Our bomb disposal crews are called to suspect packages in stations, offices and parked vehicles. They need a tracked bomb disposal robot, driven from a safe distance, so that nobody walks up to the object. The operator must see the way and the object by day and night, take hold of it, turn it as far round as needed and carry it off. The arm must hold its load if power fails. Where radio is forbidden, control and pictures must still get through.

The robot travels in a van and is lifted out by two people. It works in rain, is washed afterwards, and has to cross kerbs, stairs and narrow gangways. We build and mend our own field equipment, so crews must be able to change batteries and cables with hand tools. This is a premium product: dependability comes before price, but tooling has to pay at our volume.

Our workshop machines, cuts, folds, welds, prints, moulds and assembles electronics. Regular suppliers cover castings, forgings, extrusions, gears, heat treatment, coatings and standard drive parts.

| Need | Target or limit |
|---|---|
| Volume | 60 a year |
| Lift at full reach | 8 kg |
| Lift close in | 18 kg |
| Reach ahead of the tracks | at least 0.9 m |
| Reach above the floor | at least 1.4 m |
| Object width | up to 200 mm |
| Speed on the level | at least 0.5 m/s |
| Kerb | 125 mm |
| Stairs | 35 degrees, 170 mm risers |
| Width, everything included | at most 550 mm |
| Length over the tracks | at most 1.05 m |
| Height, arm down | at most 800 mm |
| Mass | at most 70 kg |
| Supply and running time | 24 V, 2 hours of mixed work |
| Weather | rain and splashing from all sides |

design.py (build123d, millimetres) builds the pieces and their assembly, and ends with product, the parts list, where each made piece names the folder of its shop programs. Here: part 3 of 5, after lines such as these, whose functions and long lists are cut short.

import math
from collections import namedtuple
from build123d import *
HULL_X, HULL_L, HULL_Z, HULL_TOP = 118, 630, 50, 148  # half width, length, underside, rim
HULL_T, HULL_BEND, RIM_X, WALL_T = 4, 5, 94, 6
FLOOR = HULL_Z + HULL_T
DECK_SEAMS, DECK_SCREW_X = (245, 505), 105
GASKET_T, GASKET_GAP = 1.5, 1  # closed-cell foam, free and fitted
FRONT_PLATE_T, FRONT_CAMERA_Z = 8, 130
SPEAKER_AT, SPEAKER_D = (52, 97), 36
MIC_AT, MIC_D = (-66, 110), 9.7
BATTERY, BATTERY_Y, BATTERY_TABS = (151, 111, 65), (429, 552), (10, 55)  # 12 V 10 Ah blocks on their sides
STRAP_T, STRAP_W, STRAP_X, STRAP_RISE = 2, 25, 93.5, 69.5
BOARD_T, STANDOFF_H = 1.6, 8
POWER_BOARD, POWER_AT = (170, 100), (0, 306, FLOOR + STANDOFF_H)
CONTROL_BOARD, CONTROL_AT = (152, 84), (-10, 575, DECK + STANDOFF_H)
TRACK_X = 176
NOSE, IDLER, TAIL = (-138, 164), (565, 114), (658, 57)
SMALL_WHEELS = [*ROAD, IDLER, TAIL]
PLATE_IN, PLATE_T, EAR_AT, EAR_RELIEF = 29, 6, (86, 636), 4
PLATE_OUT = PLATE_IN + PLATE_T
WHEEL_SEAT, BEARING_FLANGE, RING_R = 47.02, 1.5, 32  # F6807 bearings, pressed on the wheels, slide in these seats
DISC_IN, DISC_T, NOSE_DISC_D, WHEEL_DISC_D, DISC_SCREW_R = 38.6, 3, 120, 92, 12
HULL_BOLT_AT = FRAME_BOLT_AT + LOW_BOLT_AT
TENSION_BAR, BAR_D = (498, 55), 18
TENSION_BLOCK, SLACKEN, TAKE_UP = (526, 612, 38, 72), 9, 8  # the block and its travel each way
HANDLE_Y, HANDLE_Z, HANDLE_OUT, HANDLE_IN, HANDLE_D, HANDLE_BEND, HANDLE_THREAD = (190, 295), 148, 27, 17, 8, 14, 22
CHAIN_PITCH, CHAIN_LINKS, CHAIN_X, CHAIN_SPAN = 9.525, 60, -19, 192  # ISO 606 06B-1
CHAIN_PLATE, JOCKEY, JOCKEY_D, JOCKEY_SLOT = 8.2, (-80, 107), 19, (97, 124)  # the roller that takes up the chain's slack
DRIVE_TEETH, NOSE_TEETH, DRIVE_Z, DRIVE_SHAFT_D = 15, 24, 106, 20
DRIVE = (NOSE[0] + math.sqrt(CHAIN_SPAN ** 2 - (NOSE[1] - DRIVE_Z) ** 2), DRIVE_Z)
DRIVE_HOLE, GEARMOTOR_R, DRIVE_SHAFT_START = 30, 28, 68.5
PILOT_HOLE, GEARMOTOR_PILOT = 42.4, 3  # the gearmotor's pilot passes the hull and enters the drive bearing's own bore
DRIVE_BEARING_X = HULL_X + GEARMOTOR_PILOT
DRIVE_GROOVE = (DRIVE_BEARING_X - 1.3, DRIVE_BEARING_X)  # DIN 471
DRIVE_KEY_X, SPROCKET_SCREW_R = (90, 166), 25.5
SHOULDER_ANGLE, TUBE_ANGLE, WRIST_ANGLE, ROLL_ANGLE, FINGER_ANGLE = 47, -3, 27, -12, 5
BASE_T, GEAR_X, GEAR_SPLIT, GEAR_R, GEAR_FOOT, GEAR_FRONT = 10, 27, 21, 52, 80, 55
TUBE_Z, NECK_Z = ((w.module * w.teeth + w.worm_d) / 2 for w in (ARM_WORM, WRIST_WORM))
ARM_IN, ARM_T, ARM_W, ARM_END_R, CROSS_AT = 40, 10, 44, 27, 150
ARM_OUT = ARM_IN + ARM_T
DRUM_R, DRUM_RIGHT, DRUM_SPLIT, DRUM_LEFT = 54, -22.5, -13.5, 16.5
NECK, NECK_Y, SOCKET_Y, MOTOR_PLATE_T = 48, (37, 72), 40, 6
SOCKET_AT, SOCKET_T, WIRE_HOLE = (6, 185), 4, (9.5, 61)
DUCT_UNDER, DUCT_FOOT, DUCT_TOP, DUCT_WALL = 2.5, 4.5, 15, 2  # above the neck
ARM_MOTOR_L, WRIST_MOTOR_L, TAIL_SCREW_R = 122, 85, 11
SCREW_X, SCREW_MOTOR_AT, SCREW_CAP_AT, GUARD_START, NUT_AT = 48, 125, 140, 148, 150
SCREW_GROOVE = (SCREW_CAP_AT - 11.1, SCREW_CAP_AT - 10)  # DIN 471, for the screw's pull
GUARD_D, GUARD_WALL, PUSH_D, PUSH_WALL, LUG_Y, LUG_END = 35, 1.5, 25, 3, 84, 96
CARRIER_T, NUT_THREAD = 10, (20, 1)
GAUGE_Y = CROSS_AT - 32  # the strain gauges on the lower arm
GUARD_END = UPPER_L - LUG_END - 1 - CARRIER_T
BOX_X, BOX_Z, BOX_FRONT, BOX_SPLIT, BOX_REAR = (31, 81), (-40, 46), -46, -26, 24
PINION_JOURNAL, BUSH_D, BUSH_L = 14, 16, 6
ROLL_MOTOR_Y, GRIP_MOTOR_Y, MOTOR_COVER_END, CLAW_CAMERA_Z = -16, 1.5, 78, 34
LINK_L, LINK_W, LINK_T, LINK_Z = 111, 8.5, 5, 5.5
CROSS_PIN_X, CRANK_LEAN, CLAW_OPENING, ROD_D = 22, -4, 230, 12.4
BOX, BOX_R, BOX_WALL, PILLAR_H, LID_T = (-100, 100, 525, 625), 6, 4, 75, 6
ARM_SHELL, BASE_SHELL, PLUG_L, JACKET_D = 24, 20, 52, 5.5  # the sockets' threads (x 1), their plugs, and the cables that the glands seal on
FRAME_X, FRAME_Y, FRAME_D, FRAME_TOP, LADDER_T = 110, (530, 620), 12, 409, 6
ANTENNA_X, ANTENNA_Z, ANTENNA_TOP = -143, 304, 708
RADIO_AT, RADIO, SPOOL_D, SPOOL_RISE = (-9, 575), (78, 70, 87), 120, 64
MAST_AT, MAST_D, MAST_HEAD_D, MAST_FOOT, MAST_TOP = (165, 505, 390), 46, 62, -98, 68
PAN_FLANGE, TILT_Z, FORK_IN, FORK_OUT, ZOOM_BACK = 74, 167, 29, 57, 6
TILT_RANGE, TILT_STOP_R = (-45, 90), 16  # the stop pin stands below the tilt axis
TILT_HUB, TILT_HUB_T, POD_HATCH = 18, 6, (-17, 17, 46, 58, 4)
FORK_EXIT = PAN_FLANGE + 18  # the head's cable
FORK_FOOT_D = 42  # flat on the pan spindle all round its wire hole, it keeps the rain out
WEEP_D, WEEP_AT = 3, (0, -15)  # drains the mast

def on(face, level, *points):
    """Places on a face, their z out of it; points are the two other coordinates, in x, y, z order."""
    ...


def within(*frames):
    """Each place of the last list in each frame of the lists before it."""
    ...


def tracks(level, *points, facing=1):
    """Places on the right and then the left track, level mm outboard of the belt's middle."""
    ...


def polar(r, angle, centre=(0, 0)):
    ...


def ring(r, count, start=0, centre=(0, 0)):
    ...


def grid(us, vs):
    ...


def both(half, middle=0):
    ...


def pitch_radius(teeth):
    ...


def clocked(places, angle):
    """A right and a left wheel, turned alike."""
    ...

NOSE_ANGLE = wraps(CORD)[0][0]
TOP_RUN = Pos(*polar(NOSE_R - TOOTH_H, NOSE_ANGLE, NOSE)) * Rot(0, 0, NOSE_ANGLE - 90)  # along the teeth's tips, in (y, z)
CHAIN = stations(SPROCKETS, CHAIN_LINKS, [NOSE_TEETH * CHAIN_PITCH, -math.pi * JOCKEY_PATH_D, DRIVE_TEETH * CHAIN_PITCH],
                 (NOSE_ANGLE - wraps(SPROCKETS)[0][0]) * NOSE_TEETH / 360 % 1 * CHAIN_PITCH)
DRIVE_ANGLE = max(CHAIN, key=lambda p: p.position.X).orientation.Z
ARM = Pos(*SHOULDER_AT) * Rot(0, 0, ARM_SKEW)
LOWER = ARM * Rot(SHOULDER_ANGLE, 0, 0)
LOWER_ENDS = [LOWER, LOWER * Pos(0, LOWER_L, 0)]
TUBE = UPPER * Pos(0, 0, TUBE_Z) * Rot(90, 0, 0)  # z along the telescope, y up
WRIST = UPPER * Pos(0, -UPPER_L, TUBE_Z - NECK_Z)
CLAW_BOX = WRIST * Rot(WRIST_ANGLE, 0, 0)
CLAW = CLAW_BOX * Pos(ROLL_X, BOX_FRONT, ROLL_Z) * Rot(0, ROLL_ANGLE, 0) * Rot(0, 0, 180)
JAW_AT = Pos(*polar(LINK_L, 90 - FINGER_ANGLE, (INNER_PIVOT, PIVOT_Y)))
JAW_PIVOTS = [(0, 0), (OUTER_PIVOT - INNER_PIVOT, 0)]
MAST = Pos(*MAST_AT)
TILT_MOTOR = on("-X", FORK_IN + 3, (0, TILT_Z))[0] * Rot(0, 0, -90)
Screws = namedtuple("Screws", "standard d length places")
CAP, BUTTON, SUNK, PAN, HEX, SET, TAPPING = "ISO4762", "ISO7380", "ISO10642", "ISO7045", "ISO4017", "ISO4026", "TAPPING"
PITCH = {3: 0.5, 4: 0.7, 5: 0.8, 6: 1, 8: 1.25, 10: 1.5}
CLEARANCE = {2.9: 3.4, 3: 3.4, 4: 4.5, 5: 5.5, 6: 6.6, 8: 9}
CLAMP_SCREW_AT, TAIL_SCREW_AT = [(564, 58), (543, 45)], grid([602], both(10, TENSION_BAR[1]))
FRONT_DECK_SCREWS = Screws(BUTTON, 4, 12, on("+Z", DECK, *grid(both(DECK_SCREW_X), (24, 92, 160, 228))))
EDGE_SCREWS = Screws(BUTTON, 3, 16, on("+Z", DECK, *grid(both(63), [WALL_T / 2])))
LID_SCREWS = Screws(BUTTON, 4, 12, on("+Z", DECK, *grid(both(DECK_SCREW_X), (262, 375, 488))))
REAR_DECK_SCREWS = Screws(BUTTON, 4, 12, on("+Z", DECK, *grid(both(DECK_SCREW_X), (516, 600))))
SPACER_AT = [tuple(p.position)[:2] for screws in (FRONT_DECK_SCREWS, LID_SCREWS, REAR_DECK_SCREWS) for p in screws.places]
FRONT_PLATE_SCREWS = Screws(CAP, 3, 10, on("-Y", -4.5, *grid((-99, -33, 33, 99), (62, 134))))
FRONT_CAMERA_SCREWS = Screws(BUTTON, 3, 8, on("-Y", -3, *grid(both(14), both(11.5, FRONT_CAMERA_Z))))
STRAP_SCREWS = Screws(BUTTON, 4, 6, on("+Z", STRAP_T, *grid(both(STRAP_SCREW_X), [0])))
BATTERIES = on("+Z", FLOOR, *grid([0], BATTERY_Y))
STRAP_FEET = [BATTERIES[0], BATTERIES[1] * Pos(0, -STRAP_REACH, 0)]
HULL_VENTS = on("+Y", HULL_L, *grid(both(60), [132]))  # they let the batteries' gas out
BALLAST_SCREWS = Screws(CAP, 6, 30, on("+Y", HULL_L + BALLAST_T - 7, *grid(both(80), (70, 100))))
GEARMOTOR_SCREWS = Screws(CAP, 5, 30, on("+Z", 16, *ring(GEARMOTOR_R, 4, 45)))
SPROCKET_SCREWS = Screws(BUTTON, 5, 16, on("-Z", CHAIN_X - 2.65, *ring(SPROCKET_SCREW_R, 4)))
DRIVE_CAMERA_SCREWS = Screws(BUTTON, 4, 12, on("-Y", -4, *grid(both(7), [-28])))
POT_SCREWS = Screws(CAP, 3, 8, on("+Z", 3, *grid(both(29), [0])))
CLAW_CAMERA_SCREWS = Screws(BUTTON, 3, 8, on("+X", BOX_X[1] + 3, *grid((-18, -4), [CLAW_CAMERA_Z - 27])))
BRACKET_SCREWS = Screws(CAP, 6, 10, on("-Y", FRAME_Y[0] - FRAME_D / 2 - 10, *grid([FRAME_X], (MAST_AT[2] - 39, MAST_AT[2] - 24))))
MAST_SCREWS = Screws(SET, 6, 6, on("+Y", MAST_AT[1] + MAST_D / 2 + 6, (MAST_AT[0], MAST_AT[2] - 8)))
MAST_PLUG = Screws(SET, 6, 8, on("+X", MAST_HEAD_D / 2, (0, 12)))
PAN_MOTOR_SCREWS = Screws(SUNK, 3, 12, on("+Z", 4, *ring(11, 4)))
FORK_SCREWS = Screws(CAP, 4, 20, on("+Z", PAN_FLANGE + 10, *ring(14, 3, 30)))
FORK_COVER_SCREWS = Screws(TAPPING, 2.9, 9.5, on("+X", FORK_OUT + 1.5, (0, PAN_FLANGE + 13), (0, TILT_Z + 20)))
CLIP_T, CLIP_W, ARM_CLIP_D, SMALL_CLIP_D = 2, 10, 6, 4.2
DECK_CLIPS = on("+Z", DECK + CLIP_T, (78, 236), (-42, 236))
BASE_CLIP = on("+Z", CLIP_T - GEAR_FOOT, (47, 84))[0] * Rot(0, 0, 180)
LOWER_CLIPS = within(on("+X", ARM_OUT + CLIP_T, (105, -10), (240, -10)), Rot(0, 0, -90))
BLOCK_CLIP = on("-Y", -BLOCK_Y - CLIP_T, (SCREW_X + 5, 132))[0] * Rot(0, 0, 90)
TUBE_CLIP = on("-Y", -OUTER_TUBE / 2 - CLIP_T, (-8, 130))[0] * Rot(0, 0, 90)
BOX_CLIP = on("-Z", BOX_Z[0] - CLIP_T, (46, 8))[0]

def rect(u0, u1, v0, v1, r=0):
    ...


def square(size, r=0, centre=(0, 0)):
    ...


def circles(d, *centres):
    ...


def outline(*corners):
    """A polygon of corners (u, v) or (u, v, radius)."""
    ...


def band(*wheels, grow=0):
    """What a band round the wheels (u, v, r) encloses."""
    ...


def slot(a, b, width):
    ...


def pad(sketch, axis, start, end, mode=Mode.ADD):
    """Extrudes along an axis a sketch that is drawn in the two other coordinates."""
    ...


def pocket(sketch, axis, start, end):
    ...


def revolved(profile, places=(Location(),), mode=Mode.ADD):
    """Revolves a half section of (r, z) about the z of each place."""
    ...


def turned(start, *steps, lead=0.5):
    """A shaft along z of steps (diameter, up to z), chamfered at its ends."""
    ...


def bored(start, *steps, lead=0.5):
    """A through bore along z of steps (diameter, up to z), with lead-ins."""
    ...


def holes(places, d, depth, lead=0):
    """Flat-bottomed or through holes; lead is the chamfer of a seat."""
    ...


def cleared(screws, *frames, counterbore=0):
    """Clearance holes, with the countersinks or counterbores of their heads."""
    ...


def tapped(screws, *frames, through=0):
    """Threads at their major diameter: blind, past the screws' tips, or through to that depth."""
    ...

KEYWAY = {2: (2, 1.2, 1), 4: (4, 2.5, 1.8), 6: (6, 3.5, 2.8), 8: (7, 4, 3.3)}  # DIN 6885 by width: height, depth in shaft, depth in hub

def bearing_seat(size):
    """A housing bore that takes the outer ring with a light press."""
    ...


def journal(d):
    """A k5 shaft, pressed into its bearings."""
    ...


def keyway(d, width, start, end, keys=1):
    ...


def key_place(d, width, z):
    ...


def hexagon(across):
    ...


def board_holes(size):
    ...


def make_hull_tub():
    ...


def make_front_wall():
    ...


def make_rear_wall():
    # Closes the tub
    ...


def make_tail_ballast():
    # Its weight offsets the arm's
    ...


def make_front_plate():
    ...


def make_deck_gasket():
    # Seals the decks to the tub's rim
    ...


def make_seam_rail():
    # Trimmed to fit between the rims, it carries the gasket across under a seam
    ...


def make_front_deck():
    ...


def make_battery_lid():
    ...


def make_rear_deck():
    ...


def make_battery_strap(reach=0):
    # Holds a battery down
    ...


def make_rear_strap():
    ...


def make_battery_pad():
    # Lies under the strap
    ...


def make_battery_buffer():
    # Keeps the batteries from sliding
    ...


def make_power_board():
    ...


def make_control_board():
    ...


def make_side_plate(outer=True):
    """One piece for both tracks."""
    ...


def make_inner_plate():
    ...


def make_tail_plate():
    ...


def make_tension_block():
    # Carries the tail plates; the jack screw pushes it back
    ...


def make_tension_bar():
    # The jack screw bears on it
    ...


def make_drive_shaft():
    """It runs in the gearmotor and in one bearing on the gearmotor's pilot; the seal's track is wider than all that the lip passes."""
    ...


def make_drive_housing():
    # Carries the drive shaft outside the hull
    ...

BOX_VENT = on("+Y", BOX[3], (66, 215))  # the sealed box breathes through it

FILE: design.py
def make_antenna_bracket():
    reach = ANTENNA_X + FRAME_X
    with BuildPart() as bracket:
        pad(outline((reach - 10, -10, 9), (14, -13, 4), (14, 13, 4), (reach - 10, 10, 9)), "Z", -12, 0)
        holes(on("+Z", 0), FRAME_D + 0.1, 12, lead=0.5)
        holes(on("+Z", 0, (reach, 0)), 10, 12)
        holes(on("+X", 14, (0, -6)), 5, 10)
    return bracket.part


def make_mast_bracket():
    post = (FRAME_X - MAST_AT[0], FRAME_Y[0] - MAST_AT[1])
    with BuildPart() as bracket:
        pad(band((0, 0, MAST_HEAD_D / 2), *[(post[0] + u, post[1] + v, 4) for u, v in ((10, 10), (-10, 10), (-10, -10))]), "Z", -16, 0)
        pad(square(28, 4, post), "Z", -46, -16)
        holes(on("+Z", 0), MAST_D + 0.1, 16, lead=0.5)
        holes(on("+Z", 0, post), FRAME_D + 0.1, 46, lead=0.5)
        tapped(BRACKET_SCREWS, MAST.inverse(), through=12)
        holes(on("+Y", MAST_HEAD_D / 2 + 4, (0, -8)), MAST_SCREWS.d, 14)
    return bracket.part


def make_mast_housing():
    with BuildPart() as mast:
        turned(MAST_FOOT, (MAST_D, 0), (MAST_HEAD_D, MAST_TOP), lead=1)
        bored(MAST_FOOT, (40, -2), (14, 4), (44, 18), (48.1, MAST_TOP - 14), (bearing_seat("6808"), MAST_TOP))  # motor, web, slip ring
        cleared(PAN_MOTOR_SCREWS)
        holes(on("+Z", 4, polar(17, 45)), 5, 6)  # the slip ring's leads
        tapped(MAST_PLUG, through=10)  # a key's way to the set screw
    return mast.part


def make_mast_cap():
    with BuildPart() as cap:
        turned(MAST_FOOT - 3, (MAST_D, MAST_FOOT), (39.9, MAST_FOOT + 5))
        bored(MAST_FOOT - 3, (12, MAST_FOOT + 5))  # M12 x 1.5
        pocket(circles(WEEP_D, WEEP_AT), "Z", MAST_FOOT - 3, MAST_FOOT + 5)
    return cap.part


def make_pan_spindle():
    # Runs through the slip ring
    with BuildPart() as spindle:
        turned(7, (14, MAST_TOP - 14), (journal(40), MAST_TOP), (43, MAST_TOP + 1), (60, PAN_FLANGE))
        holes(on("-Z", 7), 6, 14, lead=0.5)
        holes(on("+X", 7, (0, 12)), 3, 6)
        holes(on("+Z", PAN_FLANGE, (0, 13)), 8, PAN_FLANGE - MAST_TOP + 14)  # the head's wires
        tapped(FORK_SCREWS)
    return spindle.part


def make_camera_fork():
    top, floor = TILT_Z + 26, PAN_FLANGE + 32
    with BuildPart() as fork:
        pad(rect(-22, 22, PAN_FLANGE, top, 12), "X", *both(FORK_OUT))
        fillet(fork.faces().sort_by(Axis.X)[0].edges(), 8)
        fillet(fork.faces().sort_by(Axis.X)[-1].edges(), 2)
        pad(circles(FORK_FOOT_D), "Z", PAN_FLANGE, floor)
        pocket(rect(*both(FORK_IN), floor, top + 10, 4), "Y", -22, 22)
        pocket(rect(-16.2, 16.2, PAN_FLANGE + 19, TILT_Z + 14.8, 1), "X", FORK_IN + 3, FORK_OUT)  # the tilt motor's bay
        pocket(circles(7, (8, PAN_FLANGE + 24)), "X", 0, FORK_IN + 4)
        pocket(rect(-7, 7, 2, 18, 4), "Z", PAN_FLANGE, floor - 3)
        pocket(circles(4.8, (0, FORK_EXIT)), "Y", 14, 22)
        pad(rect(2.5, 6, *both(2.5, FORK_EXIT)), "Y", 22, 28)  # a post for the cable tie
        holes(on("-X", -FORK_OUT, (0, TILT_Z)), 8.2, FORK_OUT - FORK_IN)
        holes(on("-X", -FORK_OUT, (0, TILT_Z - TILT_STOP_R)), 4.2, FORK_OUT - FORK_IN)
        holes([TILT_MOTOR * Pos(0, 0, 3)], 10.4, 3)
        cleared(FORK_SCREWS, counterbore=30)
        holes(FORK_COVER_SCREWS.places, 2.3, 11)
    return fork.part


def make_fork_cover():
    with BuildPart() as cover:
        pad(rect(-20, 20, PAN_FLANGE + 2, TILT_Z + 24, 10), "X", FORK_OUT, FORK_OUT + 1.5)
        cleared(FORK_COVER_SCREWS)
    return cover.part


def make_camera_head():
    side = FORK_IN - 0.5
    with BuildPart() as head:
        pad(rect(*both(side), -26, 26, 6), "Y", -48, 42)
        pad(rect(-20, 20, 20, 40), "Y", -26, 20)
        with BuildPart() as pod:  # the lamps' pod
            pad(rect(*both(side), 30, 73, 12), "Y", -30, 24)
            fillet(pod.faces().filter_by(Axis.Y).edges(), 4)
        pocket(square(42.2, 3), "Y", -48, 36)
        holes(on("-Y", -30, *grid(both(12.5), [52])), 22.2, 20)
        pocket(rect(*POD_HATCH), "Y", -12, 24)
        pocket(circles(4.8), "Y", 36, 42)
        pocket(circles(7, (0, 13)), "Z", 20, 50)
        pad(rect(2.5, 6, -2.5, 2.5), "Y", 42, 48)  # a post for the cable tie
        holes(on("-X", -side), 8.2, 6.5)
        with BuildSketch(mode=Mode.PRIVATE) as groove:  # its ends meet the stop pin
            with BuildLine(mode=Mode.PRIVATE) as arc:
                CenterArc((0, 0), TILT_STOP_R, TILT_RANGE[0] - 89, TILT_RANGE[1] - TILT_RANGE[0] - 2)
            SlotArc(arc.wire(), 4.6)
        pocket(groove.sketch, "X", -side, 4.5 - side)
        pocket(square(TILT_HUB + 0.4, 1), "X", side - TILT_HUB_T, side)
        holes(on("+X", side), 7, 8)
    return head.part


def make_tilt_hub():
    # Takes the tilt shaft's flat and spreads its torque into the nylon
    with BuildPart() as hub:
        pad(square(TILT_HUB, 1), "Z", 0, TILT_HUB_T)
        pocket(circles(6.2) - rect(2.6, 4, -4, 4), "Z", 0, TILT_HUB_T)
    return hub.part


def make_pod_plug():
    # Closes the pod once the lamps are wired
    with BuildPart() as plug:
        pad(rect(*POD_HATCH), "Y", 21, 24)
    return plug.part


# ---------------------------------------------------------------- standard parts and bought units
HEADS = {CAP: {3: (5.5, 3, 2.5), 4: (7, 4, 3), 5: (8.5, 5, 4), 6: (10, 6, 5), 8: (13, 8, 6)},  # across, high, key
         BUTTON: {3: (5.7, 1.65, 2), 4: (7.6, 2.2, 2.5), 5: (9.5, 2.75, 3), 6: (10.5, 3.3, 4)},
         PAN: {3: (5.6, 2.4, 3), 4: (8, 3.1, 4.4)}, TAPPING: {2.9: (5.5, 2.4, 3)}, HEX: {6: (10, 4), 8: (13, 5.3)}}


def make_screw(standard, d, length):
    r = d / 2
    shank = [(0, -length), (0.78 * r, -length), (r, 0.22 * r - length)]
    with BuildPart() as screw:
        if standard == SUNK:
            revolved([*shank, (r, -0.62 * d), (1.12 * d, 0), (0, 0)])
            pocket(hexagon(0.62 * d), "Z", -0.44 * d, 0)
        elif standard == SET:
            revolved([*shank, (r, 0), (0, 0)])
            pocket(hexagon(r), "Z", -r, 0)
        elif standard == HEX:
            revolved([*shank, (r, 0), (0, 0)])
            pad(hexagon(HEADS[HEX][d][0]), "Z", 0, HEADS[HEX][d][1])
        else:
            across, high, key = HEADS[standard][d]
            crown = [(0.5, 0.9), (0.45, 1)] if standard == CAP else [(0.5, 0.2), (0.44, 0.55), (0.33, 0.85), (0.24, 1)]
            revolved([*shank, (r, 0), (across / 2, 0), *[(u * across, v * high) for u, v in crown], (0, high)])
            recess = [hexagon(key)] if standard in (CAP, BUTTON) else [rect(*both(key / 2), -0.4, 0.4), rect(-0.4, 0.4, *both(key / 2))]
            for sketch in recess:
                pocket(sketch, "Z", 0.45 * high, high)
    return screw.part


def make_nut(d, across, high, collar=0):
    with BuildPart() as nut:
        pad(hexagon(across), "Z", 0, high)
        if collar:
            revolved([(0, high), (0.47 * across, high), (0.4 * across, high + collar), (0, high + collar)])
        pocket(circles(d), "Z", 0, high + collar)
    return nut.part


def make_sleeve(bore, d, length):
    with BuildPart() as sleeve:
        pad(circles(d), "Z", 0, length)
        pocket(circles(bore), "Z", 0, length)
    return sleeve.part


def make_dowel(d, length):
    with BuildPart() as pin:
        turned(0, (d, length), lead=0.1 * d)
    return pin.part


def make_key(width, length):
    with BuildPart() as key:
        pad(slot(((width - length) / 2, 0), ((length - width) / 2, 0), width), "Z", 0, KEYWAY[width][0])
    return key.part


BEARINGS = {"F6807": (35, 47, 7), "6004": (20, 42, 12), "6005": (25, 47, 12), "7002": (15, 32, 9), "7904": (20, 37, 9),
            "71800": (10, 19, 5), "6805": (25, 37, 7), "7900": (10, 22, 6), "7901": (12, 24, 6), "6904": (20, 37, 9),
            "6808": (40, 52, 7)}  # bore, outside, width


def race(name):
    bore, d, _ = BEARINGS[name]
    return bore + (0.2 if name == "7002" else 0.32) * (d - bore)


def make_inner_ring(name):
    return make_sleeve(BEARINGS[name][0], race(name), BEARINGS[name][2])


def make_outer_ring(name):
    """With its balls and recessed seals; a flange lies at z = 0."""
    _, d, width = BEARINGS[name]
    inside, seal = race(name) / 2 + 0.1, d / 2 - 1.5
    flange = [(d / 2 + 1.5, 0), (d / 2 + 1.5, BEARING_FLANGE), (d / 2, BEARING_FLANGE)] if name[0] == "F" else [(d / 2, 0)]
    with BuildPart() as outer:
        revolved([(inside, 0.4), (seal, 0.4), (seal, 0), *flange, (d / 2, width), (seal, width), (seal, width - 0.4), (inside, width - 0.4)])
    return outer.part


def make_shaft_seal():
    with BuildPart() as seal:
        revolved([(13.1, 0), (17.5, 0), (17.5, 7), (16, 7), (16, 1.5), (14.5, 1.5), (14.5, 6), (12.5, 6), (12.5, 4.5), (13.1, 3)])
    return seal.part


def make_circlip(groove=19, thick=1.2, wide=2.3, lug=4):
    with BuildPart() as clip:
        pad(circles(groove + 2 * wide), "Z", 0, thick)
        pad(circles(groove + 2 * lug) & rect(0, groove, *both(lug + 0.5)), "Z", 0, thick)
        pocket(circles(groove), "Z", 0, thick)
        pocket(rect(0, groove, -0.6, 0.6), "Z", 0, thick)
    return clip.part


def make_standoff(d, across, high, stud):
    with BuildPart() as post:
        pad(hexagon(across), "Z", -high, 0)
        pad(circles(d), "Z", -high - stud, -high)
        pocket(circles(d), "Z", -2 * d, 0)
    return post.part


def clip_centre(d):
    return -d / 2 - 6, d / 2 + 1.2 - CLIP_T


def make_clip(d):
    with BuildPart() as clip:
        pad(circles(d + 2.4, clip_centre(d)), "Y", *both(CLIP_W / 2))
        pad(rect(clip_centre(d)[0], 5, *both(CLIP_W / 2)), "Z", -CLIP_T, 0)
        pocket(circles(d, clip_centre(d)), "Y", *both(CLIP_W / 2))
        pocket(circles(4.3), "Z", -CLIP_T, 0)
    return clip.part


def make_tie_mount():
    with BuildPart() as mount:
        pad(square(19, 2), "Z", 0, 1.5)
        pad(square(9), "Z", 1.5, 4.5)
        pocket(rect(-2.2, 2.2, 1.5, 3.3), "X", -5, 5)
    return mount.part


def make_gland(thread, across, high, cable):
    with BuildPart() as gland:
        revolved([(0, -8), (thread / 2, -8), (thread / 2, 5.5), (0.55 * across, 5.5), (0.55 * across, high - 6), (0.4 * across, high), (0, high)])
        pad(hexagon(across), "Z", 0, 3.5)
        pocket(circles(cable), "Z", -8, high)
    return gland.part


def make_grommet(d, bore, wall):
    with BuildPart() as grommet:
        turned(-wall - 1.5, (d + 2, -wall), (d, 0), (d + 4, 1.5))
        bored(-wall - 1.5, (bore, 1.5), lead=1)
    return grommet.part


def make_panel_socket(shell):
    with BuildPart() as socket:
        turned(-8, (shell, 0), (shell + 1, 8))
        pad(circles(shell + 6) & rect(*both(shell / 2 + 1.5), -shell, shell), "Z", 0, 3)
        pocket(circles(shell - 4), "Z", -2, 8)
        pocket(circles(shell - 3), "Z", 1, 4.1)  # the latches' groove
    return socket.part


def make_panel_plug(shell):
    """With its latching sleeve and bend relief."""
    with BuildPart() as plug:
        turned(-2, (shell - 4.1, 8), (shell - 5, 30), (shell - 7, 38), (11, PLUG_L - 6), (9, PLUG_L))
        revolved([(0, 1.5), (shell / 2 - 2.1, 1.5), (shell / 2 - 1.6, 3.5), (shell / 2 - 1.6, 4), (0, 4)])  # its sprung latches, as one bead
    return plug.part


def sprocket_teeth(teeth):
    r = pitch_radius(teeth)
    gap = band((r, 0, 3.25), (r + 6, 0, 6.2))
    pad(circles(2 * r + 4), "Z", -2.65, 2.65)
    pocket(Sketch([Rot(0, 0, 360 * k / teeth) * gap.face() for k in range(0, teeth, 3)]), "Z", -2.65, 2.65)
    pocket(Sketch([Rot(0, 0, 360 * k / teeth) * gap.face() for k in range(1, teeth, 3)]), "Z", -2.65, 2.65)
    pocket(Sketch([Rot(0, 0, 360 * k / teeth) * gap.face() for k in range(2, teeth, 3)]), "Z", -2.65, 2.65)


def make_drive_sprocket():
    with BuildPart() as sprocket:
        sprocket_teeth(DRIVE_TEETH)
        pad(circles(34), "Z", 2.65, 22.35)
        pocket(circles(DRIVE_SHAFT_D), "Z", -3, 23)
        keyway(DRIVE_SHAFT_D, 6, -3, 23)
        holes(on("+X", 17, (0, 12.5)), 6, 6)
    return sprocket.part


def make_nose_sprocket():
    with BuildPart() as sprocket:
        sprocket_teeth(NOSE_TEETH)
        pocket(circles(38.6), "Z", -3, 3)
        pocket(circles(CLEARANCE[5], *ring(SPROCKET_SCREW_R, 4)), "Z", -3, 3)
    return sprocket.part


def make_chain():
    pins = [tuple(p.position)[:2] for p in CHAIN]
    plates = [slot(a, b, CHAIN_PLATE).face() for a, b in zip(pins, pins[1:] + pins[:1])]
    with BuildPart() as chain:
        pad(circles(6.35, *pins), "Z", -2.9, 2.9)
        for s in (-1, 1):
            pad(Sketch(plates[::2]), "Z", *sorted((s * 2.9, s * 4.3)))
            pad(Sketch(plates[1::2]), "Z", *sorted((s * 4.3, s * 5.4)))
    return chain.part


def make_jockey_stud():
    with BuildPart() as stud:
        turned(-20, (8, 0), (15, 0.5), (12, 11.7), (15, 12.2), lead=0.3)
        pocket(hexagon(4), "Z", -20, -16)
    return stud.part


def make_vent():
    with BuildPart() as vent:
        turned(-WALL_T, (16, 0), (17, 8))
        pad(hexagon(19), "Z", 0, 3)
        pocket(circles(10), "Z", -WALL_T, 3)
        for k in range(3):  # outlets over the membrane
            pocket(Rot(0, 0, 60 * k) * rect(-9, 9, -1.5, 1.5), "Z", 3.5, 6)
    return vent.part


def make_pull_loop():
    with BuildPart() as loop:
        pad(slot((-2.5, 36), (-2.5, 60), 5) - slot((-2.5, 36), (-2.5, 60), 3), "X", -10, 10)
        pad(rect(-1, 0, 14, 40), "X", -10, 10)
    return loop.part


def make_traction_motor():
    """The gearbox's face lies on z = 0; motor, brake and encoder run along +x."""
    with BuildPart() as motor:
        pad(square(66, 6), "Z", -74, 0)
        pad(circles(63, (0, -41)), "X", 33, 150)
        pad(circles(56, (0, -41)), "X", 150, 178)
        pad(circles(40, (0, -41)), "X", 178, 190)
        pad(circles(BEARINGS["6004"][1] - 0.04), "Z", 0, HULL_T + GEARMOTOR_PILOT - 0.1)
        pocket(circles(30.1), "Z", -50, HULL_T + GEARMOTOR_PILOT)
        pocket(circles(5, *ring(GEARMOTOR_R, 4, 45)), "Z", -12, 0)
    return motor.part


def make_traction_output():
    with BuildPart() as quill:
        pad(circles(30), "Z", -49.9, -0.5)
        pocket(circles(DRIVE_SHAFT_D), "Z", -46, 0)
        keyway(DRIVE_SHAFT_D, 6, -46, 0)
    return quill.part


# flats: across a hexagon shaft; head: a larger output stage, across and long; tail: two M3 threads in the rear face
Gearmotor = namedtuple("Gearmotor", "name d length bolt_r boss shaft out pin pin_at grams flats bolt head tail", defaults=(0, 3, None, False))
ARM_MOTOR = Gearmotor("planetary gear motor 32 mm with 42 mm output stage, 24 V 70 W, 326:1, 24.5 rpm, 18 N m (25 peak), hexagon shaft 10",
                      32, ARM_MOTOR_L, 17.5, 28, 12, 21, 0, 0, 680, flats=10, bolt=4, head=(42, 30), tail=True)
SCREW_MOTOR = Gearmotor("planetary gear motor 32 mm, 24 V 60 W, 21:1, 385 rpm, 1.2 N m, multi-turn absolute encoder", 32, 115, 13.5, 16, 6, 24, 2, 20, 450)

WRIST_MOTOR = Gearmotor("planetary gear motor 32 mm, 24 V 30 W, 175:1, 46 rpm, 4.7 N m, hexagon shaft 6",
                        32, WRIST_MOTOR_L, 13.5, 17, 8, 14, 0, 0, 320, flats=6, tail=True)
ROLL_GEARMOTOR = Gearmotor("planetary gear motor 32 mm, 24 V 20 W, 546:1, 13 rpm, 8 N m, hexagon shaft 8, encoder", 32, 83, 13.5, BUSH_D, 10, 15, 0, 0, 325,
                           flats=8)
GRIP_GEARMOTOR = Gearmotor("planetary gear motor 28 mm, 24 V 20 W, 53:1, 135 rpm, 1.1 N m, encoder", 28, 65, 11, 14, 5, 11, 2, 8.5, 195)
PAN_GEARMOTOR = Gearmotor("planetary gear motor 28 mm, 24 V 3 W, 720:1, 7 rpm, 1 N m, multi-turn absolute encoder", 28, 74, 11, 14, 6, 20, 0, 0, 200)


def make_gearmotor(motor):
    with BuildPart() as case:
        turned(-motor.length, (motor.d - 2, -0.45 * motor.length), (motor.d, 0), (motor.boss - 0.05, 2), lead=0.4)
        if motor.head:
            turned(-motor.head[1], (motor.head[0], 0), lead=0.4)
        if motor.tail:
            holes(on("-Z", -motor.length, *ring(TAIL_SCREW_R, 2)), 3, 4)
        pocket(circles(motor.bolt, *ring(motor.bolt_r, 4)), "Z", -8, 0)
        pocket(circles(motor.shaft + 0.1), "Z", -8, 2)
        if motor.flats:  # the output bearing's hold on the shaft
            pocket(circles(motor.shaft + 3.1), "Z", -8, -3.9)
    return case.part


def make_gearmotor_shaft(motor):
    with BuildPart() as shaft:
        turned(-7.9, (motor.shaft, motor.out), lead=0.3)
        if motor.pin:
            pocket(circles(motor.pin, (0, motor.pin_at)), "X", -5, 5)
        elif motor.flats:
            pad(circles(motor.shaft + 3), "Z", -7.9, -4)
            pocket(circles(2 * motor.shaft) - hexagon(motor.flats), "Z", 3, motor.out)
        else:
            pocket(rect(motor.shaft / 2 - 0.5, 5, -4, 4), "Z", motor.out - 12, motor.out)
    return shaft.part


def make_tilt_motor():
    with BuildPart() as case:
        pad(rect(-31.5, 14.5, -16, 16, 2), "Z", -25, 0)
        pad(circles(24.4, (0, -12.5)), "X", -62.5, -31.5)
        pad(circles(10), "Z", 0, 0.8)
        pocket(circles(6.1), "Z", -10, 1)
    return case.part


def make_tilt_shaft():
    with BuildPart() as shaft:
        turned(-9.9, (6, 10), lead=0.3)
        pocket(rect(2.5, 4, -4, 4), "Z", 3, 10)
    return shaft.part


def make_potentiometer():
    with BuildPart() as case:
        pad(circles(48), "Z", 0, 9)
        pad(slot((-29, 0), (29, 0), 9), "Z", 0, 3)
        pocket(circles(30.2), "Z", 0, 9)
        cleared(POT_SCREWS)
    return case.part


def make_load_gauge():
    """A potted patch on the inner face of either arm plate, and the transmitter between them, under the cross block."""
    with BuildPart() as gauge:
        for x in (-ARM_IN, ARM_IN - 1.5):
            pad(rect(*both(7, GAUGE_Y), *both(ARM_W / 2 - 2), 2), "X", x, x + 1.5)
        pad(rect(*both(ARM_IN), *both(3, GAUGE_Y + 4)), "Z", -9.5, -8)
        pad(rect(-20, 20, GAUGE_Y, GAUGE_Y + 22, 2), "Z", -17, -8)
    return gauge.part


def make_filler_cap():
    with BuildPart() as cap:
        turned(-6, (6, 0), (13, 6), lead=0.8)
        pocket(circles(2, *ring(7, 10)), "Z", 0, 6)
    return cap.part


def make_lead_screw():
    with BuildPart() as screw:
        turned(SCREW_MOTOR_AT + 2.4, (10, SCREW_GROOVE[0]), (9.6, SCREW_GROOVE[1]), (journal(10), SCREW_CAP_AT), (13, NUT_AT - 2),
               (12, GUARD_END + CARRIER_T), lead=0.3)
        holes(on("-Z", SCREW_MOTOR_AT), SCREW_MOTOR.shaft, SCREW_MOTOR.out + 2)
        pocket(circles(SCREW_MOTOR.pin, (0, SCREW_MOTOR_AT + SCREW_MOTOR.pin_at)), "X", -7, 7)
    return screw.part


def make_lead_nut():
    with BuildPart() as nut:
        turned(NUT_AT, (GUARD_D - 2 * GUARD_WALL - 0.6, NUT_AT + 10), (NUT_THREAD[0], NUT_AT + 26))
        bored(NUT_AT, (12.1, NUT_AT + 26))
    return nut.part


def make_grip_screw():
    """z runs from the grip motor's face."""
    with BuildPart() as screw:
        turned(3, (11.9, 5.6), (18, 11.5), (8, 69.5), lead=0.3)
        holes(on("-Z", 3), GRIP_GEARMOTOR.shaft, 8.2)
        pocket(circles(GRIP_GEARMOTOR.pin, (0, GRIP_GEARMOTOR.pin_at)), "X", -9, 9)
    return screw.part


def make_grip_rod():
    """The screw's sleeve nut; z runs from the crosshead's pins."""
    with BuildPart() as rod:
        turned(-61, (ROD_D, -4), (6, 18), lead=0.3)
        holes(on("-Z", -61), 8.1, 54)
    return rod.part


def make_battery():
    length, width, height = BATTERY
    with BuildPart() as battery:
        pad(rect(*both(length / 2), *both(width / 2), 3), "Z", 0, height)
        for z in BATTERY_TABS:  # 6.3 mm tabs on its top, which faces forward
            pad(rect(-66, -60, *both(4, z)), "Y", -width / 2 - 5, -width / 2)
            pad(rect(-60, -52, *both(3.15, z)), "Y", -width / 2 - 5, -width / 2 - 4.2)
    return battery.part


def make_front_camera():
    with BuildPart() as camera:
        pad(rect(-18, 18, *both(15.5, FRONT_CAMERA_Z), 4), "Y", -3, 0)
        pad(circles(24, (0, FRONT_CAMERA_Z)), "Y", -6, 28)
        holes(on("-Y", -6, (0, FRONT_CAMERA_Z)), 20, 2)
        cleared(FRONT_CAMERA_SCREWS)
    return camera.part


def make_lens(d, leds=0):
    with BuildPart() as lens:
        revolved([(0, -2), (d / 2, -2), (d / 2, -0.8), (d / 4, -0.2), (0, 0)])
        if leds:
            revolved([(0, -1), (1.5, -1), (1.5, 0), (0.8, 0.6), (0, 0.6)], on("+Z", 0, *ring(d / 2 - 2.6, leds)))
    return lens.part


def make_speaker():
    with BuildPart() as speaker:
        revolved([(0, -5.5), (9, -5.5), (9, -4), (SPEAKER_D / 2, -3), (SPEAKER_D / 2, 0), (16, 0), (6, -2), (0, -1.2)])
    return speaker.part


def make_drive_camera():
    with BuildPart() as camera:
        pad(square(42, 5), "Y", -10, 0)
        pad(circles(42), "Y", 0, 42)
        pad(circles(14), "Y", 42, 56)
        pad(hexagon(17), "Y", 45, 51)  # the lead's gland nut
        pad(rect(-13, 13, -34, -18, 3), "Y", -4, 0)
        pad(rect(-21, 21, -20, 0, 4), "Z", 20.5, 22)  # sun shade
        holes(on("-Y", -10), 28, 2)
        holes(on("-Y", -10, *grid(both(16), both(16))), 5, 1.5)
        cleared(DRIVE_CAMERA_SCREWS)
    return camera.part


def claw_camera_outline():
    return outline((0, -12), (17, -12, 4), (21, -21, 5), (37, -21, 8), (37, 21, 8), (21, 21, 5), (17, 12, 4), (0, 12))


def make_claw_camera():
    with BuildPart() as camera:
        pad(claw_camera_outline(), "Y", -42, 4)
        pad(rect(-24, 2, -32, -8, 3), "X", 0, 3)
        revolved([(0, 0), (4, 0), (4, 3), (5.5, 3), (5.5, 10), (3.5, 12), (0, 12)], on("+Y", 4, (29, 0)))  # the lead's nut
        cleared(CLAW_CAMERA_SCREWS, Pos(-BOX_X[1], 0, -CLAW_CAMERA_Z))
    return camera.part


CLAW_LENSES = on("-Y", -44.5, (29, -13), (29, 13), (18, 0))


def make_claw_camera_face():
    with BuildPart() as face:
        pad(claw_camera_outline(), "Y", -45.5, -42)
        pocket(band((29, -13, 6.5), (29, 13, 6.5), (16, 0, 8)), "Y", -45.5, -44.5)
        holes(CLAW_LENSES, 11, 2)
        holes(on("-Y", -45.5, (30, 0), (4, 0)), 3.5, 2)  # light sensor and screw
    return face.part


def make_zoom_camera():
    with BuildPart() as camera:
        pad(square(42, 3), "Y", -48, ZOOM_BACK)
        pad(rect(-27, 27, -25, 25, 5), "Y", -52, -48)
        holes(on("-Y", -52), 28, 2)
        holes(on("-Y", -52, *grid(both(21), both(19))), 5, 1.5)
    return camera.part


def make_lamp():
    with BuildPart() as lamp:
        revolved([(0, -20), (11, -20), (11, 1), (9.5, 1), (4, -2), (0, -1)])
    return lamp.part


def make_junction():
    with BuildPart() as block:
        pad(square(26, 3, SOCKET_AT), "Z", 0, SOCKET_T)
        pad(circles(12, SOCKET_AT), "Z", SOCKET_T, SOCKET_T + 6)
    return block.part


def make_claw_plug():
    with BuildPart() as plug:
        turned(0, (14.5, 4), (13.6, 5), (15, 15), lead=0.6)
        pocket(circles(1, *ring(7.4, 18)), "Z", 0, 4)  # the coupling nut's knurl
        pad(square(15, 4), "Z", 6, 15)
        revolved([(0, 0), (4.2, 0), (4.2, 12), (3.4, 18), (0, 18)], on("-Y", 0, (0, 10.5)))
        for y in (-10, -12.5, -15):  # the strain relief's ribs
            pocket(circles(10, (0, 10.5)) - circles(6.4, (0, 10.5)), "Y", y - 1, y)
        pocket(circles(12), "Z", 0, 6)
    return plug.part


def make_display():
    with BuildPart() as display:
        pad(rect(-13, 13, -40, 40, 2), "Z", 0, 6)
        pad(circles(10), "Z", -BOX_WALL - 2, 0)
        pocket(rect(-7, 7, -30, 30), "Z", 5, 6)
    return display.part


def make_display_window():
    with BuildPart() as window:
        pad(rect(-7, 7, -30, 30), "Z", 5, 6)
    return window.part


def make_panel_unit(front):
    head = {"mushroom": [(6, 5), (6, 13), (15, 13), (15, 22), (10, 27), (0, 27)], "cap": [(9, 5), (9, 14), (0, 14)], "lever": [(0, 5)]}[front]
    with BuildPart() as switch:
        revolved([(0, -28), (7.5, -28), (7.5, -10), (8, -10), (8, 0), (10, 0), (10, 5), *head])
        if front == "lever":
            pad(rect(-9, 9, -2.5, 2.5, 2), "Z", 5, 17)
    return switch.part


def make_radio():
    width, depth, height = RADIO
    with BuildPart() as radio:
        pad(rect(*both(width / 2), *both(depth / 2), 4), "Z", -height, 0)
        pocket(circles(4, *grid(both(32), both(29))), "Z", -9, 0)
    return radio.part


def make_radio_boot():
    width, depth, height = RADIO
    with BuildPart() as boot:
        pad(rect(*both(width / 2 + 2), *both(depth / 2 + 2), 8), "Z", -height - 30, -height)
        fillet(boot.faces().sort_by(Axis.Z)[0].edges(), 7)
    return boot.part


def make_tether_spool():
    with BuildPart() as spool:
        pad(circles(SPOOL_D, (0, SPOOL_RISE)), "Y", -23, 23)
        fillet(spool.faces().filter_by(Axis.Y).edges(), 8)
        pad(rect(-25, 25, -15, 15), "Z", 0, 14)
        pad(rect(-39, 39, -35, 35, 4), "Z", 0, 3)
        pocket(circles(74, (0, SPOOL_RISE)), "Y", -23, 23)
        pocket(circles(CLEARANCE[4], *grid(both(32), both(29))), "Z", 0, 3)
    return spool.part


def make_spool_core():
    with BuildPart() as core:
        revolved([(6, -8), (30, -20), (37, -20), (37, 20), (30, 20), (6, 8)], on("+Y", 0, (0, SPOOL_RISE)))
    return core.part


def make_spool_strap():
    """Webbing round spool and radio, with a carrying loop; it is slid aside to pay out."""
    top, low = SPOOL_RISE + SPOOL_D / 2, -LADDER_T - RADIO[2] - 30
    run = [(15, top - 8, 8), (-15, top - 8, 8), (-51, -3, 4), (-30, low + 7, 7), (30, low + 7, 7), (51, -3, 4)]
    eye = polar(SPOOL_D / 2 + 8.7, 130, (0, SPOOL_RISE))
    loop = [(*polar(18, a, eye), 7) for a in (40, 220)]
    with BuildPart() as strap:
        pad(band(*run, grow=1.5), "X", -9, 9)
        pocket(band(*run), "X", -9, 9)
        pad(band(*loop, grow=1.5), "Y", -10, 10)
        pad((circles(SPOOL_D + 3, (0, SPOOL_RISE)) - circles(SPOOL_D, (0, SPOOL_RISE))) & rect(-42, 0, SPOOL_RISE, top + 2), "Y", -10, 10)
        pocket(band(*loop), "Y", -10, 10)
    return strap.part


def make_antenna():
    with BuildPart() as antenna:
        turned(-16, (10, 0), (17, 5), (13, 18), (19, 45), (18, ANTENNA_TOP - ANTENNA_Z), lead=1)
    return antenna.part


def make_clamp_knob():
    with BuildPart() as knob:
        turned(0, (5, 12), (10, 17), (24, 24))
        pocket(circles(7, *ring(13, 6)), "Z", 17, 24)
    return knob.part


# ---------------------------------------------------------------- the list of pieces
AL, AL_SHEET, AL_TUBE, AL_HARD = "aluminium 6061-T6", "aluminium 5052-H32", "aluminium 6063-T6", "aluminium 7075-T6"
STEEL, STAINLESS, CARBON_STEEL, FOAM = "alloy steel 42CrMo4", "stainless steel 303", "steel C45", "foam"
OLIVE, GREY, LIGHT, BLACK = "#42433e anodised", "#58595a anodised", "#8a8a8f anodised", "#1c1d22 anodised"
OLIVE_PAINT, BLACK_PAINT = "#42433e paint", "#1c1d22 paint"
PLASTIC, RUBBER, CANVAS, GLASS = "black plastic", "#2c2b2e rubber", "#575241 plastic", "#39404d plastic"
PIECES, PLACES = {}, {}


def listed(name, part, entry, frames):
    PIECES[name], PLACES[name] = entry, within(*frames)
    return [place * part for place in PLACES[name]]


def made(name, part, material, finish, *frames, **more):
    return listed(name, part, {"folder": name.lower().replace(" ", "_"), "material": material, "finish": finish, **more}, frames)


def bought(name, part, sold_as, grams, finish, *frames, material="steel", **more):
    return listed(name, part, {"bought": sold_as, "grams": grams, "material": material, "finish": finish, **more}, frames)


def standard(name, part, size, *frames, **more):
    return listed(name, part, {"bought": size, **more}, frames)


def screwed(name, screws, *frames, finish="stainless steel"):
    size = f"{screws.standard} {'' if screws.standard == TAPPING else 'M'}{screws.d}x{screws.length}"
    return standard(name, make_screw(*screws[:3]), size, *frames, screws.places, finish=finish)


def bearing(name, size, *frames):
    part = make_inner_ring(size) if name.endswith("inner") else make_outer_ring(size)
    kind = {"F6807": "C3 clearance flanged ball", "6808": "thin section ball"}.get(size, "angular contact ball" * (size[0] == "7"))
    if not kind:
        return standard(name, part, f"BEARING {size}", *frames)
    return bought(name, part, f"{kind} bearing {size}{'-2RS' * (size[0] != '7')}, " + " x ".join(map(str, BEARINGS[size])),
                  round(part.volume / 180), "steel", *frames)


def at(frame, *point):
    return [round(v, 3) for v in (frame * Pos(*(point or (0, 0, 0)))).position]


def way(frame, *direction):
    return [round(v, 6) for v in (frame * Pos(*(direction or (0, 0, 1)))).position - frame.position]


def threads(places, d, depth, pitch=None, male=False):
    return [{"male": male, "d": d, "pitch": pitch or PITCH[d], "from": at(p), "to": at(p, 0, 0, -depth)} for p in places]


def gearmotor(name, motor, *frames):
    if name.endswith("shaft"):
        return bought(name, make_gearmotor_shaft(motor), motor.name, round(motor.shaft ** 2 * (motor.out + 8) / 160), "steel", *frames)
    tail = threads(on("-Z", -motor.length, *ring(TAIL_SCREW_R, 2)), 3, 4) if motor.tail else []
    return bought(name, make_gearmotor(motor), motor.name, motor.grams, "blackened steel", *frames,
                  threads=threads(on("+Z", 0, *ring(motor.bolt_r, 4)), motor.bolt, 8) + tail)


def worm_wheel(name, part, gears, grams, *frames):
    return bought(name, part, f"throated worm wheel, module {gears.module}, {gears.teeth} teeth, for a {gears.worm_d} mm right-hand worm, "
                  "centrifugally cast CuAl10Fe5Ni5, bore 25 with keyway", grams, "bronze", *frames, material="bronze")


def sided(places):
    """The right track's places, then the left's."""
    return sorted(places, key=lambda p: p.position.X > 0)


def plates(level, *points, facing=1):
    """Places on the inner and the outer side of each track."""
    return sided(tracks(-level, *points, facing=-facing) + tracks(level, *points, facing=facing))


NOSE_WHEELS = clocked(tracks(0, NOSE), NOSE_ANGLE)
NOSE_DISCS = within(NOSE_WHEELS, on("-Z", -DISC_IN) + on("+Z", DISC_IN))
WHEEL_DISCS = plates(DISC_IN, *SMALL_WHEELS)
DRIVE_SHAFTS = clocked(tracks(-TRACK_X, DRIVE), DRIVE_ANGLE)
DRIVE_SPROCKETS = within(DRIVE_SHAFTS, Pos(0, 0, TRACK_X + CHAIN_X))
TRACK_MIDDLES = [Pos(x, 0, 0) for x in both(TRACK_X)]
PLATE_MIDDLES = [Pos(s * x, 0, 0) for s in (-1, 1) for x in both(PLATE_IN + PLATE_T / 2, TRACK_X)]
BELTS = within(TRACK_MIDDLES, on("+X", 0))
EARS = [belt * TOP_RUN * Pos(ear, 0) * Rot(0, turn, 0) * Pos(0, 0, PLATE_OUT)
        for belt, turns in zip(BELTS, ((0, 180), (180, 0))) for turn in turns for ear in EAR_AT]
JOCKEYS = tracks(3.2 - PLATE_IN, JOCKEY)
HULL_WASHERS = tracks(HULL_X - HULL_T - TRACK_X, *HULL_BOLT_AT, facing=-1)
HANDLE_FEET = grid(HANDLE_Y, [HANDLE_Z])
STANDOFFS = [*within(Pos(*POWER_AT), on("+Z", 0, *board_holes(POWER_BOARD))), *within(Pos(*CONTROL_AT), on("+Z", 0, *board_holes(CONTROL_BOARD)))]
END_WASHERS = [*within(LOWER_ENDS, on("-X", -ARM_OUT) + on("+X", ARM_OUT)), *within(CLAW_BOX, on("-X", DRUM_RIGHT + 2))]
LINK_PAIR = within(Rot(0, 0, -FINGER_ANGLE), [Pos(0, 0, -LINK_Z - LINK_T), Pos(0, 0, LINK_Z)])
JAW_PINS = within(CLAW, [Pos(s * (JAW_AT.position.X + x), JAW_AT.position.Y) for s in (1, -1) for x, _ in JAW_PIVOTS])
CLAW_CAMERA = CLAW_BOX * Pos(BOX_X[1], 0, CLAW_CAMERA_Z)
DUCT = WRIST * Pos(0, 0, NECK_Z + NECK / 2)
JUNCTION = DUCT * Pos(0, 0, DUCT_TOP)
CLAW_PLUG = JUNCTION * Pos(*SOCKET_AT, SOCKET_T) * Rot(0, 0, 5)
ARM_CLIPS = [DECK_CLIPS[0], ARM * BASE_CLIP, *within(LOWER, LOWER_CLIPS), TUBE * BLOCK_CLIP, TUBE * TUBE_CLIP]
SMALL_CLIPS = [DECK_CLIPS[1], CLAW_BOX * BOX_CLIP]
TIE_MOUNTS = [*on("+Z", FLOOR, (0, 90), (0, 200)), *within(on("-X", HULL_X - HULL_T, (395, 100), (510, 100)), Rot(0, 0, 90)),
              *within(BATTERIES[0], on("+Z", STRAP_RISE, (20, 0), (-6, 0))), ARM * Pos(0, 145, -GEAR_FOOT - BASE_T) * Rot(0, 0, 90),
              *within(ARM, on("+Z", -GEAR_FOOT - BASE_T, *grid(both(82), [100]))), ARM * on("+X", GEAR_X, (30, -54))[0] * Rot(0, 0, 90)]
RADIO_TOP, SPOOL = Pos(*RADIO_AT, FRAME_TOP), Pos(*RADIO_AT, FRAME_TOP + LADDER_T)
ANTENNA_CLAMP = Pos(-FRAME_X, FRAME_Y[0], ANTENNA_Z)
MAST_GLAND = MAST * on("-Z", MAST_FOOT - 3)[0]
TRACTION = "right-angle gear motor 24 V 200 W, 25:1, 160 rpm, 10 N m, hollow shaft 20, pilot 42, with spring brake and encoder"
CAM_FOLLOWER, LINK_RADIO = "sealed cam follower KR19, 19 x 11, stud M8", "data and video radio 12 V 8 W with fibre-optic port, in a padded boot"
POTENTIOMETER = "sealed hollow-shaft potentiometer 10k, bore 25"
LEAD_SCREW, GRIP_SCREW = "lead screw Tr12x3 with bronze nut, ends machined", "lead screw Tr8x2 with bronze sleeve nut, ends machined"
CIRCLIP, THRUST_BEARING = "shaft circlip DIN 471 20 x 1.2, groove 19 x 1.3", "needle thrust bearing AXK0821 with two AS0821 washers"
TILT_GEARMOTOR, SLIP_RING = "worm gear motor 24 V 5 rpm, 1 N m, 46 x 32, short shaft, encoder", "through-bore slip ring, 12 ways of 2 A, bore 14"

if __name__ == "__main__":
    assembly = Compound(children=[
        *made("Hull tub", make_hull_tub(), AL_SHEET, OLIVE_PAINT),  # Hull tub
        *made("Front wall", make_front_wall(), AL_SHEET, OLIVE_PAINT),  # Front wall
        *made("Rear wall", make_rear_wall(), AL_SHEET, OLIVE_PAINT, Pos(0, HULL_L, 0)),  # Rear wall
        *made("Tail ballast", make_tail_ballast(), CARBON_STEEL, OLIVE_PAINT),  # Tail ballast
        *screwed("Ballast screw", BALLAST_SCREWS),  # Ballast screw
        *made("Front plate", make_front_plate(), AL, OLIVE),  # Front plate
        *screwed("Front plate screw", FRONT_PLATE_SCREWS, finish="blackened steel"),  # Front plate screw
        *bought("Front camera", make_front_camera(), "panel video camera 12 V 1 W with LED ring", 45, GREY, material="aluminium"),  # Front camera
        *bought("Front lens", make_lens(20, 8), "panel video camera 12 V 1 W with LED ring", 2, GLASS, on("-Y", -6, (0, FRONT_CAMERA_Z)),
                material="glass"),  # Front lens
        *screwed("Front camera screw", FRONT_CAMERA_SCREWS),  # Front camera screw
        *bought("Speaker", make_speaker(), "waterproof loudspeaker 36 mm, 8 ohm, 0.5 W", 9, PLASTIC, on("-Y", 0.3, SPEAKER_AT)),  # Speaker
        *bought("Microphone", make_dowel(MIC_D, 4.5), "electret microphone capsule 9.7 mm", 1, "aluminium", on("+Y", 0.5, MIC_AT),
                material="aluminium"),  # Microphone
        *made("Seam rail", make_seam_rail(), AL_SHEET, OLIVE_PAINT, [Pos(0, y, 0) for y in DECK_SEAMS]),  # Seam rail
        *made("Deck gasket", make_deck_gasket(), FOAM, RUBBER, Pos(0, 0, HULL_TOP)),  # Deck gasket
        *standard("Deck washer", make_sleeve(5.3, 10, GASKET_GAP), "ISO7089 M5", on("+Z", HULL_TOP, *SPACER_AT)),  # Deck washer
        *made("Front deck", make_front_deck(), AL, OLIVE),  # Front deck
        *made("Battery lid", make_battery_lid(), AL, OLIVE),  # Battery lid
        *made("Rear deck", make_rear_deck(), AL, OLIVE),  # Rear deck
        *screwed("Front deck screw", FRONT_DECK_SCREWS),  # Front deck screw
        *screwed("Edge screw", EDGE_SCREWS),  # Edge screw
        *screwed("Lid screw", LID_SCREWS),  # Lid screw
        *screwed("Rear deck screw", REAR_DECK_SCREWS),  # Rear deck screw
        *bought("Battery", make_battery(), "sealed lead-acid battery 12 V 10 Ah", 3200, PLASTIC, BATTERIES, material="ABS"),  # Battery
        *made("Battery strap", make_battery_strap(), AL_SHEET, "aluminium", BATTERIES[0]),  # Battery strap
        *made("Rear strap", make_rear_strap(), AL_SHEET, "aluminium", BATTERIES[1]),  # Rear strap
        *bought("Pull loop", make_pull_loop(), "self-adhesive webbing pull loop 20 mm", 2, "black", BATTERIES[1], Pos(50, -BATTERY[1] / 2, 0),
                material="fabric"),  # Pull loop
        *bought("Vent", make_vent(), "membrane vent M16 x 1.5 for battery boxes, IP68", 4, PLASTIC, HULL_VENTS + BOX_VENT, material="PA6",
                threads=threads(on("+Z", 0), 16, WALL_T, 1.5, True)),  # Vent
        *made("Battery pad", make_battery_pad(), "rubber EPDM", RUBBER, BATTERIES, Pos(0, 0, BATTERY[2])),  # Battery pad
        *made("Battery buffer", make_battery_buffer(), "rubber EPDM", RUBBER,
              [BATTERIES[0] * Pos(50, k * (BATTERY_Y[1] - BATTERY_Y[0]), 0) for k in (-0.5, 0.5, 1.5)]),  # Battery buffer
        *screwed("Strap screw", STRAP_SCREWS, STRAP_FEET),  # Strap screw
        *made("Power board", make_power_board(), "FR4", "green", Pos(*POWER_AT)),  # Power board
        *made("Control board", make_control_board(), "FR4", "green", Pos(*CONTROL_AT)),  # Control board
        *bought("Board standoff", make_standoff(3, 5.5, STANDOFF_H, 4), "brass spacer M3 x 8 with 4 mm stud", 1.6, "brass", STANDOFFS, material="brass",
                threads=threads(on("+Z", 0), 3, 6) + threads(on("+Z", -STANDOFF_H), 3, 4, male=True)),  # Board standoff
        *screwed("Board screw", Screws(PAN, 3, 6, on("+Z", BOARD_T)), STANDOFFS),  # Board screw

        *bought("Traction motor", make_traction_motor(), TRACTION, 2100, BLACK_PAINT, tracks(HULL_X - HULL_T - TRACK_X, DRIVE),
                threads=threads(on("+Z", 0, *ring(GEARMOTOR_R, 4, 45)), 5, 12)),  # Traction motor
        *bought("Traction output", make_traction_output(), TRACTION, 140, "steel", DRIVE_SHAFTS, Pos(0, 0, HULL_X - HULL_T)),  # Traction output
        *made("Drive shaft", make_drive_shaft(), STAINLESS, "stainless steel", DRIVE_SHAFTS),  # Drive shaft
        *bought("Drive key", make_key(6, 20), "parallel key DIN6885 A 6 x 6 x 20, steel C45", 5.3, "steel", DRIVE_SHAFTS,
                [key_place(DRIVE_SHAFT_D, 6, z) for z in DRIVE_KEY_X]),  # Drive key
        *made("Drive housing", make_drive_housing(), AL, OLIVE, tracks(HULL_X - TRACK_X, DRIVE)),  # Drive housing
        *bearing("Drive bearing outer", "6004", DRIVE_SHAFTS, Pos(0, 0, DRIVE_BEARING_X)),  # Drive bearing outer
        *bearing("Drive bearing inner", "6004", DRIVE_SHAFTS, Pos(0, 0, DRIVE_BEARING_X)),  # Drive bearing inner
        *bought("Drive circlip", make_circlip(), CIRCLIP, 1.3, "blackened steel", DRIVE_SHAFTS, Pos(0, 0, DRIVE_GROOVE[0] + 0.05),
                material="spring steel", flexible=True),  # Drive circlip
        *bought("Shaft seal", make_shaft_seal(), "rotary shaft seal 25 x 35 x 7, type A, nbr", 7, RUBBER,
                tracks(-PLATE_OUT - 0.5, DRIVE, facing=-1), material="rubber NBR"),  # Shaft seal
        *screwed("Gearmotor screw", GEARMOTOR_SCREWS, tracks(HULL_X - TRACK_X, DRIVE)),  # Gearmotor screw
        *bought("Drive sprocket", make_drive_sprocket(), "sprocket 06B-1, 15 teeth, bore 20, keyway 6", 141, "steel", DRIVE_SPROCKETS,
                threads=threads(on("+X", 17, (0, 12.5)), 6, 4.2)),  # Drive sprocket
        *screwed("Sprocket set screw", Screws(SET, 6, 6, on("+X", 18.5, (0, 12.5))), DRIVE_SPROCKETS),  # Sprocket set screw
        *bought("Nose sprocket", make_nose_sprocket(), "plate sprocket 06B-1, 24 teeth, bored 38.6 and drilled", 110, "steel",
                NOSE_WHEELS, Pos(0, 0, CHAIN_X)),  # Nose sprocket
        *screwed("Sprocket screw", SPROCKET_SCREWS, NOSE_WHEELS),  # Sprocket screw
        *bought("Chain", make_chain(), "roller chain 06B-1, simplex, 60 pitches", 234, "grey steel",
                [p for s in (-1, 1) for p in on("+X", s * (TRACK_X + CHAIN_X))]),  # Chain
        *bought("Jockey stud", make_jockey_stud(), CAM_FOLLOWER, 17, "blackened steel", JOCKEYS,
                threads=threads(on("+Z", -9), 8, 11, male=True)),  # Jockey stud
        *bought("Jockey roller", make_sleeve(12.1, JOCKEY_D, 11), CAM_FOLLOWER, 13, "steel", JOCKEYS, Pos(0, 0, 0.6)),  # Jockey roller
        *standard("Jockey washer", make_sleeve(8.4, 16, 1.6), "ISO7089 M8", JOCKEYS, [Pos(0, 0, -3.2), Pos(0, 0, -1.6)]),  # Jockey washer
        *standard("Jockey nut", make_nut(8, 13, 6.8, 2.4), "ISO7040 M8", tracks(-PLATE_OUT, JOCKEY, facing=-1), finish="blackened steel"),  # Jockey nut
        *made("Side plate", make_side_plate(), AL, OLIVE, PLATE_MIDDLES[1::2]),  # Side plate
        *made("Inner plate", make_inner_plate(), AL, OLIVE, PLATE_MIDDLES[::2]),  # Inner plate
        *made("Tail plate", make_tail_plate(), AL, OLIVE, PLATE_MIDDLES),  # Tail plate
        *made("Tension block", make_tension_block(), AL, OLIVE, TRACK_MIDDLES),  # Tension block
        *made("Tension bar", make_tension_bar(), AL, OLIVE, tracks(0, TENSION_BAR)),  # Tension bar
        *screwed("Jack screw", Screws(HEX, 8, 35, on("-Y", TENSION_BAR[0] + BAR_D / 2 + 5.3, (0, TENSION_BAR[1]))), TRACK_MIDDLES),  # Jack screw
        *standard("Jack nut", make_nut(8, 13, 4), "ISO4035 M8", TRACK_MIDDLES, on("-Y", TENSION_BLOCK[0], (0, TENSION_BAR[1]))),  # Jack nut
        *screwed("Tension screw", Screws(BUTTON, 6, 16, plates(PLATE_OUT, TENSION_BAR, *TAIL_SCREW_AT))),  # Tension screw
        *screwed("Clamp bolt", Screws(CAP, 6, 80, tracks(PLATE_OUT, *CLAMP_SCREW_AT))),  # Clamp bolt
